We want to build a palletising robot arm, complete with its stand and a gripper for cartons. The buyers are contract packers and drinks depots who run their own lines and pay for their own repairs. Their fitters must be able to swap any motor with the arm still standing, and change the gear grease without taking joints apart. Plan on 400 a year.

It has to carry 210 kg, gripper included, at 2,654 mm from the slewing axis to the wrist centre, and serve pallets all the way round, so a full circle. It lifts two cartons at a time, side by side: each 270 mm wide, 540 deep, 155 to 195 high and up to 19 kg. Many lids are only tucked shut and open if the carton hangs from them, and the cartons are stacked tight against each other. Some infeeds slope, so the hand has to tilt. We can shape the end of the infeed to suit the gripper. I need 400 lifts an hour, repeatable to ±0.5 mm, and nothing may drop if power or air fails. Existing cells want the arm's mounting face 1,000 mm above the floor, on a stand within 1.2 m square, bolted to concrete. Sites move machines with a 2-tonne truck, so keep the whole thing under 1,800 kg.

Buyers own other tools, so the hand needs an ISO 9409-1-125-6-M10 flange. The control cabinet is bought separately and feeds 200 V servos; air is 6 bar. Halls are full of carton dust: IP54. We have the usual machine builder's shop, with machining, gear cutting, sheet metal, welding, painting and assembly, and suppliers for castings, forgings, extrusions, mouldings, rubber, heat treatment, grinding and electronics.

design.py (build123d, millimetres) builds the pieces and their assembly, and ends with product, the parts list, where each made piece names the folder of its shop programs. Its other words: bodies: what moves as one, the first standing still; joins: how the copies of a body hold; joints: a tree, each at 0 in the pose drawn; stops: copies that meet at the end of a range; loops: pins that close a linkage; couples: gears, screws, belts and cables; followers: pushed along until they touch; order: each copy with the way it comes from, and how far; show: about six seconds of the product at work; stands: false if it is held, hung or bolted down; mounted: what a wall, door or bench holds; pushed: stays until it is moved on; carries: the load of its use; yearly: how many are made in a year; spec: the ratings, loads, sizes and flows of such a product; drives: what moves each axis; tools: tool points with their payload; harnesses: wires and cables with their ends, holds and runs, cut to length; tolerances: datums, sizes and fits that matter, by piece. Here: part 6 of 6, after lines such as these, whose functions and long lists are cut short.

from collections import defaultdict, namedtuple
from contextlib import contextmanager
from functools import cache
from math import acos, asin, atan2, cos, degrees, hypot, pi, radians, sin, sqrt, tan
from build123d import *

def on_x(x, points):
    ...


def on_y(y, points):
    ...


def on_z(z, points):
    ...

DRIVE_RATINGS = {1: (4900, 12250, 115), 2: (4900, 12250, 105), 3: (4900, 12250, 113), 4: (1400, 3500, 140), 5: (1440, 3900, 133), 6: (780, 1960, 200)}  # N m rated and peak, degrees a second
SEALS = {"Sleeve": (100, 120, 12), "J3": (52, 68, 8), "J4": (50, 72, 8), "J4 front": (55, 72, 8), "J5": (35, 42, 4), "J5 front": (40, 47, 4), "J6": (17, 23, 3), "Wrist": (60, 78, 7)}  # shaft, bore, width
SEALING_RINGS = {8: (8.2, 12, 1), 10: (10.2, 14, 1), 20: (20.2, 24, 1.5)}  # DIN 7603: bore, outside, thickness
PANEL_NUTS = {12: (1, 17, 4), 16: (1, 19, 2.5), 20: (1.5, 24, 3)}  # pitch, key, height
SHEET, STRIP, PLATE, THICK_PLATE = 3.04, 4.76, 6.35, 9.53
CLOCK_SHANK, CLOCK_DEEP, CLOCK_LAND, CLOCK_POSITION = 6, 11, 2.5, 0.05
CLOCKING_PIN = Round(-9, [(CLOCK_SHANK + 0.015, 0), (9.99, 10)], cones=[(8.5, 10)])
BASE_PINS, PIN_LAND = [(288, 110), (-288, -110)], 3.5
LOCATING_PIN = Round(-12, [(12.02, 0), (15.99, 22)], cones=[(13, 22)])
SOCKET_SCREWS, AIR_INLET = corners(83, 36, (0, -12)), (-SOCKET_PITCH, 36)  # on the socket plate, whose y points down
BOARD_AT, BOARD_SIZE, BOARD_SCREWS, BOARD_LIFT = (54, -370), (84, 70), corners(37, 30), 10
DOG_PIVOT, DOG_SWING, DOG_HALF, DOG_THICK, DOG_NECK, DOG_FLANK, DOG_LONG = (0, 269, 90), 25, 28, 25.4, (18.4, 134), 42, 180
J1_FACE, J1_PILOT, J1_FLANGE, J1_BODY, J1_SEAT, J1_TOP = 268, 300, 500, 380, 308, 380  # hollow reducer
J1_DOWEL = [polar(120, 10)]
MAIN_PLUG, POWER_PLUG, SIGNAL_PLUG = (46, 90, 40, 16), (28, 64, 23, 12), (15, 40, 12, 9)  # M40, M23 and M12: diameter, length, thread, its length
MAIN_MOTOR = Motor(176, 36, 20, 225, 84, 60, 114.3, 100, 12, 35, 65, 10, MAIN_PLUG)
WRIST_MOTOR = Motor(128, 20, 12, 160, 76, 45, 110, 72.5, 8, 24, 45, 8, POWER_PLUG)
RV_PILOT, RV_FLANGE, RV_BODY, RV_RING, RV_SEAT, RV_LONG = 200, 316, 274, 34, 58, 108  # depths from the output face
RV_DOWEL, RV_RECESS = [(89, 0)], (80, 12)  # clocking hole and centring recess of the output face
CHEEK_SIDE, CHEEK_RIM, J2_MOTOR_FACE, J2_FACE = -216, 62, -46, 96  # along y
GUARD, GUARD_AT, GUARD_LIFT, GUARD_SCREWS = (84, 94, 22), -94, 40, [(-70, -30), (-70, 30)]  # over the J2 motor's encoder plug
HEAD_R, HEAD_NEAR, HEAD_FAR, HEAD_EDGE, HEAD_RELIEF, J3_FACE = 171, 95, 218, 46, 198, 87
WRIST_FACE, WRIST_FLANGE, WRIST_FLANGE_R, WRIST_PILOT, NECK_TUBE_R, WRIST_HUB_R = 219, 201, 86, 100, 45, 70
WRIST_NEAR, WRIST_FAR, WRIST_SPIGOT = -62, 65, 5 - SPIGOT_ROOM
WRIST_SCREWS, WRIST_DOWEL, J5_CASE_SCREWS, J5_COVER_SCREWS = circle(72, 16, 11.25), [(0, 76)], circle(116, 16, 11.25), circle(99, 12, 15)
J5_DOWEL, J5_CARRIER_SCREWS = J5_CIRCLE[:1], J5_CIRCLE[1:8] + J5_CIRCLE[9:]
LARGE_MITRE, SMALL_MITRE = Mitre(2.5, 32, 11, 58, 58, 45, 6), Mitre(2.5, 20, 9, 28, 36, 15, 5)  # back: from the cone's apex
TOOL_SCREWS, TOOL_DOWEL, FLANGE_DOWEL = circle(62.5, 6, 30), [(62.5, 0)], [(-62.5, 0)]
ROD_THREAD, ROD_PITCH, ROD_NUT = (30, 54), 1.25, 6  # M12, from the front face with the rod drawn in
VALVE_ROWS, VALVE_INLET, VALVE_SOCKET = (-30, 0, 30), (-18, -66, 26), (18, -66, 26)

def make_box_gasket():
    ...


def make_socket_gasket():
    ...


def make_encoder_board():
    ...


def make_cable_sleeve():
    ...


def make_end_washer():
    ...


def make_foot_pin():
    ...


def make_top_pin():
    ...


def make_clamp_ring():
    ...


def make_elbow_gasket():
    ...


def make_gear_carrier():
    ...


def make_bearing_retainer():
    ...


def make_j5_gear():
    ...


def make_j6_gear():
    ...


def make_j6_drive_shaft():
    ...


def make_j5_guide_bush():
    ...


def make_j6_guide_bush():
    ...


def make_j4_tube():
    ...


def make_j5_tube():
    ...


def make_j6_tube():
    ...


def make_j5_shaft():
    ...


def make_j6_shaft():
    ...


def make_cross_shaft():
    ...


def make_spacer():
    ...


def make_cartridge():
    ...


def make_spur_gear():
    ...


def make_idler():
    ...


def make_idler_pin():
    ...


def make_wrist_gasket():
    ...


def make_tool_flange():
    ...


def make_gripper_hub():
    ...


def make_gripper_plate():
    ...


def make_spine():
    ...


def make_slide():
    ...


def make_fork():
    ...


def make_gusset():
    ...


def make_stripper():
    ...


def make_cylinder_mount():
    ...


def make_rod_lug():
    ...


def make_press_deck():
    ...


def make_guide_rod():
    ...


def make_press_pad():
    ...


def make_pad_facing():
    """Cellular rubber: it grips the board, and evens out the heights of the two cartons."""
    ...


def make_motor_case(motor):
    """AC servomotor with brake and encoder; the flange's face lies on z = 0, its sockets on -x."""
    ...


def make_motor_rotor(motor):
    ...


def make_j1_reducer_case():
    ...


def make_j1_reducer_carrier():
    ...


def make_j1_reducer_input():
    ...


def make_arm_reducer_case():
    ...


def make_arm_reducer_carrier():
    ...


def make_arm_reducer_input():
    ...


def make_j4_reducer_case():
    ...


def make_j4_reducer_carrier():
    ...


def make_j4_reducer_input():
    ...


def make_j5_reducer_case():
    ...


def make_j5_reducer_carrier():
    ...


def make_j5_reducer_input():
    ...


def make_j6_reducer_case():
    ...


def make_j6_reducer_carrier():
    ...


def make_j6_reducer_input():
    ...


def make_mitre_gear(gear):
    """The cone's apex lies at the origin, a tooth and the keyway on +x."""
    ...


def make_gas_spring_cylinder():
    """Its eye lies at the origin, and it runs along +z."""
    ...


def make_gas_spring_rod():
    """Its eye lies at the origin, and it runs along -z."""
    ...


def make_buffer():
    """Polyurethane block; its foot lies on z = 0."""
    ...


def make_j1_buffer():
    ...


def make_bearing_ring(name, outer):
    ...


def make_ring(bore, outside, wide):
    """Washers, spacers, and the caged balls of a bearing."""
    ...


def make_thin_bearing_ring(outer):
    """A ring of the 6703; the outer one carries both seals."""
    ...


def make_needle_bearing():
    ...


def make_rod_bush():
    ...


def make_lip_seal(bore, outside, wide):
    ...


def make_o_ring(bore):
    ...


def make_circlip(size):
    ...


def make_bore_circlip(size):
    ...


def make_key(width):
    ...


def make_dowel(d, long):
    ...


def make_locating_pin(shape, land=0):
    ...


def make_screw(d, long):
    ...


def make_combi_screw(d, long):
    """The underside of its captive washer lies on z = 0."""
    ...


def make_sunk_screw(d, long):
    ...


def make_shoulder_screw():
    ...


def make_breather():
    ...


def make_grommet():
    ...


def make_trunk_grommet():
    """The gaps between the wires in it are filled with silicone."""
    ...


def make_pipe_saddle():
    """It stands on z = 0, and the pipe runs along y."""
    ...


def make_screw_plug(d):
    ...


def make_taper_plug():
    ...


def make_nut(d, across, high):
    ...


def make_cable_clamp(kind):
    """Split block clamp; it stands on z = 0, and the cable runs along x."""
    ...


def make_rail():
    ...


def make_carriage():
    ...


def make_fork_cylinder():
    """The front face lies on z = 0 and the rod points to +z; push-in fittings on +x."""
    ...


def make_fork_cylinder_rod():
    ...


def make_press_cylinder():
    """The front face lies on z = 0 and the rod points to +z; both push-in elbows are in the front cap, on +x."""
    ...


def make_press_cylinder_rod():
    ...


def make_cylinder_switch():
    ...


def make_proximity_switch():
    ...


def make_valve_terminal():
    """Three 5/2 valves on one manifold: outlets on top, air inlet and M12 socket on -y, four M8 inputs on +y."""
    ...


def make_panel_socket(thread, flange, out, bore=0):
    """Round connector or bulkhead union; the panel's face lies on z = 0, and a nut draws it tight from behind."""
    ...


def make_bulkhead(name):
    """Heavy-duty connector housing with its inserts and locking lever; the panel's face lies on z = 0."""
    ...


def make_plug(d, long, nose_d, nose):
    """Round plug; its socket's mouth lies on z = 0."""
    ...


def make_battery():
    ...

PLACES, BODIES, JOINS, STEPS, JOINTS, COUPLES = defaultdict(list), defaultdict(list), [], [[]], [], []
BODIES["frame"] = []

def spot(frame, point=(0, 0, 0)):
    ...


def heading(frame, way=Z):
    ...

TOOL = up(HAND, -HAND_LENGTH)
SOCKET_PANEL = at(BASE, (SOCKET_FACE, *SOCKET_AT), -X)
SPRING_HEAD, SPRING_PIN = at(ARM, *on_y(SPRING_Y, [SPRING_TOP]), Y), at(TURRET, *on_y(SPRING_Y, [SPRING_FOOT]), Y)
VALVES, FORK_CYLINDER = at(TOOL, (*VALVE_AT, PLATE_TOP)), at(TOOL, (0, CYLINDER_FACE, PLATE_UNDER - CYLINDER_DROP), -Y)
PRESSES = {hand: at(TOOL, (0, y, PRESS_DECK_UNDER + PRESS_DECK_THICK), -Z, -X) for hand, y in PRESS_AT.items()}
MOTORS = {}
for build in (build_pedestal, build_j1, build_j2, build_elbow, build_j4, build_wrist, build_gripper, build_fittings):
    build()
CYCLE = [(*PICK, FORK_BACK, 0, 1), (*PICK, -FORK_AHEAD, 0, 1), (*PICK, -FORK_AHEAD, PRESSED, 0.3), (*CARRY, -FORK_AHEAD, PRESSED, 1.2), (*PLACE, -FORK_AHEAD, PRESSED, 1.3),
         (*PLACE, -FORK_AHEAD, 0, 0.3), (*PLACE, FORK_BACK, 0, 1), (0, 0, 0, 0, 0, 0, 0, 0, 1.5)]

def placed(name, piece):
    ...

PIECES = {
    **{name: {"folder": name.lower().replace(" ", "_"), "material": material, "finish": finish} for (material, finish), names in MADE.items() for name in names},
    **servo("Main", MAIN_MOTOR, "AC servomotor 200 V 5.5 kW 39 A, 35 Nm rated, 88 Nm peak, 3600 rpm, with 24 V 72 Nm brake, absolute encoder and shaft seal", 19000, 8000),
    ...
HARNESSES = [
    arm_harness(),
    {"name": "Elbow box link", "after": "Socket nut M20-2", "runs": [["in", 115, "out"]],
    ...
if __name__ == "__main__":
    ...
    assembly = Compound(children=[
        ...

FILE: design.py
        *placed("J5 gear", make_j5_gear()),  # J5 gear
        *placed("J6 gear", make_j6_gear()),  # J6 gear
        *placed("Spur gear", make_spur_gear()),  # Spur gear
        *placed("Idler", make_idler()),  # Idler
        *placed("Foot pin", make_foot_pin()),  # Foot pin
        *placed("Top pin", make_top_pin()),  # Top pin
        *placed("J4 tube", make_j4_tube()),  # J4 tube
        *placed("J5 tube", make_j5_tube()),  # J5 tube
        *placed("J6 tube", make_j6_tube()),  # J6 tube
        *placed("J6 drive shaft", make_j6_drive_shaft()),  # J6 drive shaft
        *placed("J5 shaft", make_j5_shaft()),  # J5 shaft
        *placed("J6 shaft", make_j6_shaft()),  # J6 shaft
        *placed("Cross shaft", make_cross_shaft()),  # Cross shaft
        *placed("Idler pin", make_idler_pin()),  # Idler pin
        *placed("Spacer", make_spacer()),  # Spacer
        *placed("Cartridge", make_cartridge()),  # Cartridge
        *placed("Guide rod", make_guide_rod()),  # Guide rod
        *placed("End washer", make_end_washer()),  # End washer
        *placed("Tool flange", make_tool_flange()),  # Tool flange
        *placed("Clamp ring", make_clamp_ring()),  # Clamp ring
        *placed("Bearing retainer", make_bearing_retainer()),  # Bearing retainer
        *placed("J5 guide bush", make_j5_guide_bush()),  # J5 guide bush
        *placed("J6 guide bush", make_j6_guide_bush()),  # J6 guide bush
        *placed("Cable sleeve", make_cable_sleeve()),  # Cable sleeve
        *placed("Gear carrier", make_gear_carrier()),  # Gear carrier
        *placed("Gripper hub", make_gripper_hub()),  # Gripper hub
        *placed("Gripper plate", make_gripper_plate()),  # Gripper plate
        *placed("Spine", make_spine()),  # Spine
        *placed("Slide", make_slide()),  # Slide
        *placed("Fork", make_fork()),  # Fork
        *placed("Gusset", make_gusset()),  # Gusset
        *placed("Cylinder mount", make_cylinder_mount()),  # Cylinder mount
        *placed("Rod lug", make_rod_lug()),  # Rod lug
        *placed("Press deck", make_press_deck()),  # Press deck
        *placed("Press pad", make_press_pad()),  # Press pad
        *placed("Stripper", make_stripper()),  # Stripper
        *placed("Box gasket", make_box_gasket()),  # Box gasket
        *placed("Socket gasket", make_socket_gasket()),  # Socket gasket
        *placed("Pad facing", make_pad_facing()),  # Pad facing
        *placed("Elbow gasket", make_elbow_gasket()),  # Elbow gasket
        *placed("Wrist gasket", make_wrist_gasket()),  # Wrist gasket
        *placed("Encoder board", make_encoder_board()),  # Encoder board
        *placed("Main motor case", make_motor_case(MAIN_MOTOR)),  # Main motor case
        *placed("Main motor rotor", make_motor_rotor(MAIN_MOTOR)),  # Main motor rotor
        *placed("Wrist motor case", make_motor_case(WRIST_MOTOR)),  # Wrist motor case
        *placed("Wrist motor rotor", make_motor_rotor(WRIST_MOTOR)),  # Wrist motor rotor
        *placed("Wrist motor ball cage", make_ring(30.04, 42, 10)),  # Wrist motor ball cage
        *placed("J1 reducer case", make_j1_reducer_case()),  # J1 reducer case
        *placed("J1 reducer carrier", make_j1_reducer_carrier()),  # J1 reducer carrier
        *placed("J1 reducer input", make_j1_reducer_input()),  # J1 reducer input
        *placed("Arm reducer case", make_arm_reducer_case()),  # Arm reducer case
        *placed("Arm reducer carrier", make_arm_reducer_carrier()),  # Arm reducer carrier
        *placed("Arm reducer input", make_arm_reducer_input()),  # Arm reducer input
        *placed("J4 reducer case", make_j4_reducer_case()),  # J4 reducer case
        *placed("J4 reducer carrier", make_j4_reducer_carrier()),  # J4 reducer carrier
        *placed("J4 reducer input", make_j4_reducer_input()),  # J4 reducer input
        *placed("J5 reducer case", make_j5_reducer_case()),  # J5 reducer case
        *placed("J5 reducer carrier", make_j5_reducer_carrier()),  # J5 reducer carrier
        *placed("J5 reducer input", make_j5_reducer_input()),  # J5 reducer input
        *placed("J6 reducer case", make_j6_reducer_case()),  # J6 reducer case
        *placed("J6 reducer carrier", make_j6_reducer_carrier()),  # J6 reducer carrier
        *placed("J6 reducer input", make_j6_reducer_input()),  # J6 reducer input
        *placed("Large mitre gear", make_mitre_gear(LARGE_MITRE)),  # Large mitre gear
        *placed("Small mitre gear", make_mitre_gear(SMALL_MITRE)),  # Small mitre gear
        *placed("Gas spring cylinder", make_gas_spring_cylinder()),  # Gas spring cylinder
        *placed("Gas spring rod", make_gas_spring_rod()),  # Gas spring rod
        *placed("Buffer", make_buffer()),  # Buffer
        *placed("J1 buffer", make_j1_buffer()),  # J1 buffer
        *placed("Trunk grommet", make_trunk_grommet()),  # Trunk grommet
        *placed("Pipe saddle", make_pipe_saddle()),  # Pipe saddle
        *placed("Bearing 6903 inner ring", make_bearing_ring("6903", outer=False)),  # Bearing 6903 inner ring
        *placed("Bearing 6903 outer ring", make_bearing_ring("6903", outer=True)),  # Bearing 6903 outer ring
        *placed("Bearing 6903 2RS inner ring", make_bearing_ring("6903 2RS", outer=False)),  # Bearing 6903 2RS inner ring
        *placed("Bearing 6903 2RS outer ring", make_bearing_ring("6903 2RS", outer=True)),  # Bearing 6903 2RS outer ring
        *placed("Bearing 6907 2RS inner ring", make_bearing_ring("6907 2RS", outer=False)),  # Bearing 6907 2RS inner ring
        *placed("Bearing 6907 2RS outer ring", make_bearing_ring("6907 2RS", outer=True)),  # Bearing 6907 2RS outer ring
        *placed("Bearing 6910 2RS inner ring", make_bearing_ring("6910 2RS", outer=False)),  # Bearing 6910 2RS inner ring
        *placed("Bearing 6910 2RS outer ring", make_bearing_ring("6910 2RS", outer=True)),  # Bearing 6910 2RS outer ring
        *placed("Bearing 6812 inner ring", make_bearing_ring("6812", outer=False)),  # Bearing 6812 inner ring
        *placed("Bearing 6812 outer ring", make_bearing_ring("6812", outer=True)),  # Bearing 6812 outer ring
        *placed("Bearing 6830 inner ring", make_bearing_ring("6830", outer=False)),  # Bearing 6830 inner ring
        *placed("Bearing 6830 outer ring", make_bearing_ring("6830", outer=True)),  # Bearing 6830 outer ring
        *placed("Bearing 6703 2RS inner ring", make_thin_bearing_ring(outer=False)),  # Bearing 6703 2RS inner ring
        *placed("Bearing 6703 2RS outer ring", make_thin_bearing_ring(outer=True)),  # Bearing 6703 2RS outer ring
        *placed("Bearing 6703 2RS ball cage", make_ring(18.66, 21.2, 3)),  # Bearing 6703 2RS ball cage
        *placed("Needle bearing", make_needle_bearing()),  # Needle bearing
        *placed("Rod bush", make_rod_bush()),  # Rod bush
        *placed("Sleeve seal", make_lip_seal(*SEALS["Sleeve"])),  # Sleeve seal
        *placed("J3 seal", make_lip_seal(*SEALS["J3"])),  # J3 seal
        *placed("J4 seal", make_lip_seal(*SEALS["J4"])),  # J4 seal
        *placed("J4 front seal", make_lip_seal(*SEALS["J4 front"])),  # J4 front seal
        *placed("J5 seal", make_lip_seal(*SEALS["J5"])),  # J5 seal
        *placed("J5 front seal", make_lip_seal(*SEALS["J5 front"])),  # J5 front seal
        *placed("J6 seal", make_lip_seal(*SEALS["J6"])),  # J6 seal
        *placed("Wrist seal", make_lip_seal(*SEALS["Wrist"])),  # Wrist seal
        *placed("Breather", make_breather()),  # Breather
        *placed("Grommet", make_grommet()),  # Grommet
        *placed("Sealing ring 8", make_ring(*SEALING_RINGS[8])),  # Sealing ring 8
        *placed("Sealing ring 10", make_ring(*SEALING_RINGS[10])),  # Sealing ring 10
        *placed("Sealing ring 20", make_ring(*SEALING_RINGS[20])),  # Sealing ring 20
        *placed("Circlip 15", make_circlip(15)),  # Circlip 15
        *placed("Circlip 17", make_circlip(17)),  # Circlip 17
        *placed("Circlip 35", make_circlip(35)),  # Circlip 35
        *placed("Circlip 45", make_circlip(45)),  # Circlip 45
        *placed("Circlip 50", make_circlip(50)),  # Circlip 50
        *placed("Bore circlip 30", make_bore_circlip(30)),  # Bore circlip 30
        *placed("Bore circlip 72", make_bore_circlip(72)),  # Bore circlip 72
        *placed("Key 5", make_key(5)),  # Key 5
        *placed("Key 6", make_key(6)),  # Key 6
        *placed("Key 8", make_key(8)),  # Key 8
        *placed("Key 10", make_key(10)),  # Key 10
        *placed("Screw plug M10", make_screw_plug(10)),  # Screw plug M10
        *placed("Screw plug M20", make_screw_plug(20)),  # Screw plug M20
        *placed("Drain plug", make_taper_plug()),  # Drain plug
        *placed("Sunk screw M6x16", make_sunk_screw(6, 16)),  # Sunk screw M6x16
        *placed("Sunk screw M8x25", make_sunk_screw(8, 25)),  # Sunk screw M8x25
        *placed("Shoulder screw", make_shoulder_screw()),  # Shoulder screw
        *placed("O-ring 400", make_o_ring(400)),  # O-ring 400
        *placed("O-ring 180", make_o_ring(180)),  # O-ring 180
        *placed("O-ring 95", make_o_ring(95)),  # O-ring 95
        *placed("O-ring 117", make_o_ring(117)),  # O-ring 117
        *placed("O-ring 269", make_o_ring(269)),  # O-ring 269
        *placed("O-ring 113", make_o_ring(113)),  # O-ring 113
        *placed("O-ring 75", make_o_ring(75)),  # O-ring 75
        *placed("O-ring 177", make_o_ring(177)),  # O-ring 177
        *placed("O-ring 171", make_o_ring(171)),  # O-ring 171
        *placed("O-ring 165", make_o_ring(165)),  # O-ring 165
        *placed("O-ring 159", make_o_ring(159)),  # O-ring 159
        *placed("O-ring 195", make_o_ring(195)),  # O-ring 195
        *placed("O-ring 128", make_o_ring(128)),  # O-ring 128
        *placed("O-ring 57", make_o_ring(57)),  # O-ring 57
        *placed("O-ring 140", make_o_ring(140)),  # O-ring 140
        *placed("Dowel 16x40", make_dowel(16, 40)),  # Dowel 16x40
        *placed("Dowel 10x28", make_dowel(10, 28)),  # Dowel 10x28
        *placed("Dowel 10x20", make_dowel(10, 20)),  # Dowel 10x20
        *placed("Round pin", make_locating_pin(LOCATING_PIN)),  # Round pin
        *placed("Diamond pin", make_locating_pin(LOCATING_PIN, PIN_LAND)),  # Diamond pin
        *placed("Diamond pin 10", make_locating_pin(CLOCKING_PIN, CLOCK_LAND)),  # Diamond pin 10
        *placed("Washer M20", make_ring(21, 37, 3)),  # Washer M20
        *placed("Combi screw M8x35", make_combi_screw(8, 35)),  # Combi screw M8x35
        *placed("Combi screw M10x35", make_combi_screw(10, 35)),  # Combi screw M10x35
        *placed("Combi screw M10x45", make_combi_screw(10, 45)),  # Combi screw M10x45
        *placed("Combi screw M10x130", make_combi_screw(10, 130)),  # Combi screw M10x130
        *placed("Rod nut", make_nut(12, 18, ROD_NUT)),  # Rod nut
        *placed("Large washer M8", make_ring(9, 28, 3)),  # Large washer M8
        *placed("Board spacer", make_ring(3.2, 6, BOARD_LIFT)),  # Board spacer
        *placed("Guard spacer", make_ring(6.4, 12, GUARD_LIFT)),  # Guard spacer
        *placed("Trunk clamp", make_cable_clamp("trunk")),  # Trunk clamp
        *placed("Arm clamp", make_cable_clamp("arm")),  # Arm clamp
        *placed("Motor clamp", make_cable_clamp("motor")),  # Motor clamp
        *placed("Tool clamp", make_cable_clamp("tool")),  # Tool clamp
        *placed("Deck clamp", make_cable_clamp("deck")),  # Deck clamp
        *placed("Hose clamp", make_cable_clamp("hose")),  # Hose clamp
        *placed("Cable clamp", make_cable_clamp("cable")),  # Cable clamp
        *placed("Guide rail", make_rail()),  # Guide rail
        *placed("Guide carriage", make_carriage()),  # Guide carriage
        *placed("Fork cylinder barrel", make_fork_cylinder()),  # Fork cylinder barrel
        *placed("Fork cylinder rod", make_fork_cylinder_rod()),  # Fork cylinder rod
        *placed("Fork cylinder switch", make_cylinder_switch()),  # Fork cylinder switch
        *placed("Press cylinder barrel", make_press_cylinder()),  # Press cylinder barrel
        *placed("Press cylinder rod", make_press_cylinder_rod()),  # Press cylinder rod
        *placed("Press cylinder switch", make_cylinder_switch()),  # Press cylinder switch
        *placed("Valve terminal", make_valve_terminal()),  # Valve terminal
        *placed("Proximity switch", make_proximity_switch()),  # Proximity switch
        *placed("Battery", make_battery()),  # Battery
        *placed("Main power plug", make_plug(*MAIN_PLUG)),  # Main power plug
        *placed("Power plug", make_plug(*POWER_PLUG)),  # Power plug
        *placed("Signal plug", make_plug(*SIGNAL_PLUG)),  # Signal plug
        *placed("Power socket", make_bulkhead("Power")),  # Power socket
        *placed("Wrist power socket", make_bulkhead("Wrist power")),  # Wrist power socket
        *placed("Signal socket", make_bulkhead("Signal")),  # Signal socket
        *placed("Tool socket", make_panel_socket(20, 60, 14)),  # Tool socket
        *placed("Air inlet", make_panel_socket(16, 22, 16, 6)),  # Air inlet
        *placed("Socket nut M12", make_nut(12, *PANEL_NUTS[12][1:])),  # Socket nut M12
        *placed("Socket nut M16", make_nut(16, *PANEL_NUTS[16][1:])),  # Socket nut M16
        *placed("Socket nut M20", make_nut(20, *PANEL_NUTS[20][1:])),  # Socket nut M20
        *placed("Screw M3x20", make_screw(3, 20)),  # Screw M3x20
        *placed("Screw M4x10", make_screw(4, 10)),  # Screw M4x10
        *placed("Screw M4x12", make_screw(4, 12)),  # Screw M4x12
        *placed("Screw M5x12", make_screw(5, 12)),  # Screw M5x12
        *placed("Screw M5x16", make_screw(5, 16)),  # Screw M5x16
        *placed("Screw M6x8", make_screw(6, 8)),  # Screw M6x8
        *placed("Screw M6x12", make_screw(6, 12)),  # Screw M6x12
        *placed("Screw M6x16", make_screw(6, 16)),  # Screw M6x16
        *placed("Screw M6x20", make_screw(6, 20)),  # Screw M6x20
        *placed("Screw M6x25", make_screw(6, 25)),  # Screw M6x25
        *placed("Screw M6x30", make_screw(6, 30)),  # Screw M6x30
        *placed("Screw M6x35", make_screw(6, 35)),  # Screw M6x35
        *placed("Screw M6x55", make_screw(6, 55)),  # Screw M6x55
        *placed("Screw M6x70", make_screw(6, 70)),  # Screw M6x70
        *placed("Screw M8x12", make_screw(8, 12)),  # Screw M8x12
        *placed("Screw M8x20", make_screw(8, 20)),  # Screw M8x20
        *placed("Screw M8x25", make_screw(8, 25)),  # Screw M8x25
        *placed("Screw M8x30", make_screw(8, 30)),  # Screw M8x30
        *placed("Screw M8x50", make_screw(8, 50)),  # Screw M8x50
        *placed("Screw M8x65", make_screw(8, 65)),  # Screw M8x65
        *placed("Screw M10x25", make_screw(10, 25)),  # Screw M10x25
        *placed("Screw M10x30", make_screw(10, 30)),  # Screw M10x30
        *placed("Screw M10x35", make_screw(10, 35)),  # Screw M10x35
        *placed("Screw M10x40", make_screw(10, 40)),  # Screw M10x40
        *placed("Screw M10x80", make_screw(10, 80)),  # Screw M10x80
        *placed("Screw M12x25", make_screw(12, 25)),  # Screw M12x25
        *placed("Screw M12x30", make_screw(12, 30)),  # Screw M12x30
        *placed("Screw M12x35", make_screw(12, 35)),  # Screw M12x35
        *placed("Screw M12x50", make_screw(12, 50)),  # Screw M12x50
        *placed("Screw M12x70", make_screw(12, 70)),  # Screw M12x70
        *placed("Screw M12x120", make_screw(12, 120)),  # Screw M12x120
        *placed("Screw M16x50", make_screw(16, 50)),  # Screw M16x50
        *placed("Screw M16x55", make_screw(16, 55)),  # Screw M16x55
        *placed("Screw M20x70", make_screw(20, 70)),  # Screw M20x70
    ])


def gauged(face, pilot, *pin_holes):
    """A piece that seats on `face` and is centred by `pilot`; the holes for its diamond pins are held to them."""
    holes = [{"at": [round(v, 3) for v in point], "d": CLOCK_SHANK, "size": "H7", "position": CLOCK_POSITION} for point in pin_holes]
    return {"general": "ISO 2768-mK", "datums": [list(face), list(pilot)], "features": [{"at": list(pilot), "position": CLOCK_POSITION}, *holes]}

TOLERANCES = {
    "Neck ring": gauged((J1_PILOT / 2 - 10, 0, J1_FACE), (J1_PILOT / 2, 0, J1_FACE + 3), *on_z(J1_FACE - 5, J1_DOWEL)),
    "Lower arm": gauged((0, J2_FACE, RV_PILOT / 2 - 10), (0, J2_FACE - 5, RV_PILOT / 2), *on_y(J2_FACE + 5, RV_DOWEL)),
    "Elbow housing": gauged((0, J3_FACE, RV_PILOT / 2 - 10), (0, J3_FACE + 2, RV_PILOT / 2), *on_y(J3_FACE - 5, RV_DOWEL)),
    "Wrist body": gauged((0, WRIST_NEAR, 66), (0, WRIST_NEAR + 12, 45), *on_y(WRIST_NEAR + 10, J5_DOWEL), *on_x(5 - WRIST_FACE, WRIST_DOWEL)),
    "Tool flange": gauged((0, 70, 0), (0, 80, -2), *on_z(5, FLANGE_DOWEL)),
}

product = {
    "name": "Six-axis palletising robot, 210 kg",
    "yearly": 400,
    "pieces": PIECES,
    "bodies": dict(BODIES),
    "joins": JOINS,
    "joints": JOINTS,
    "couples": COUPLES,
    "loops": [{"between": ["spring rod", "turret"], "at": spot(SPRING_PIN), "axis": heading(SPRING_PIN)}],
    "followers": [{"joint": "dog", "between": ["J1 dog-1", "J1 striker-1"], "pushed": True}],
    "stops": [{"joint": "dog", "at": angle, "between": ["J1 dog-1", f"J1 buffer-{k}"]} for k, angle in enumerate((0, 2 * DOG_SWING), 1)],
    # J2 holds up to 10,000 N m with the rated load; the gas spring leaves 4,500 of it to the drive. The J6 motor turns with J4 as well as with J5
    "drives": [
        *[{"joint": f"J{axis}", "by": MOTORS[axis], "rated": rated, "peak": peak, "speed": speed, "brake": True, **({"with": f"J{axis - 1}"} if axis > 4 else {})}
          for axis, (rated, peak, speed) in DRIVE_RATINGS.items()],
        {"joint": "forks", "by": ["Fork cylinder barrel-1", "Fork cylinder rod-1"], "rated": 630, "peak": 754, "speed": 400},
        *[{"joint": f"{hand} press", "by": [f"Press cylinder barrel-{k}", f"Press cylinder rod-{k}"], "rated": 630, "peak": 754, "speed": 200} for k, hand in enumerate(PRESSES, 1)]],
    "tools": [{"on": "Tool flange-1", "at": spot(TOOL), "payload_kg": 210}],  # the gripper's 63 kg, as drawn, are part of these 210, which leaves 147 for cartons
    "carries": [{"on": [f"Fork-{k + 1}" for k in range(len(PLACES["Fork"]))], "newtons": 1900}],  # two cartons of 19 kg, and both presses on them
    "tolerances": TOLERANCES,
    "harnesses": HARNESSES,
    "order": STEPS[0],
    "show": [{"move": dict(zip(("J1", "J2", "J3", "J4", "J5", "J6", "forks", "left press", "right press"), (*pose, pose[-1]))), "seconds": seconds} for *pose, seconds in CYCLE],
    "stands": False,
    "mounted": [f"Foot-{k}" for k in (1, 2, 3, 4)],  # each by four M20 anchors, which belong to the floor
    "spec": {"grams": 1503000, "volts": 200, "ip": 54, "mates": [["Tool flange-1", "PCD 125"]],
             "flows": [{"of": "air", "bar": 6, "in": spot(SOCKET_PANEL, (*AIR_INLET, PLATE + 4)), "out": spot(VALVES, VALVE_INLET), "bore": 5}]},
}
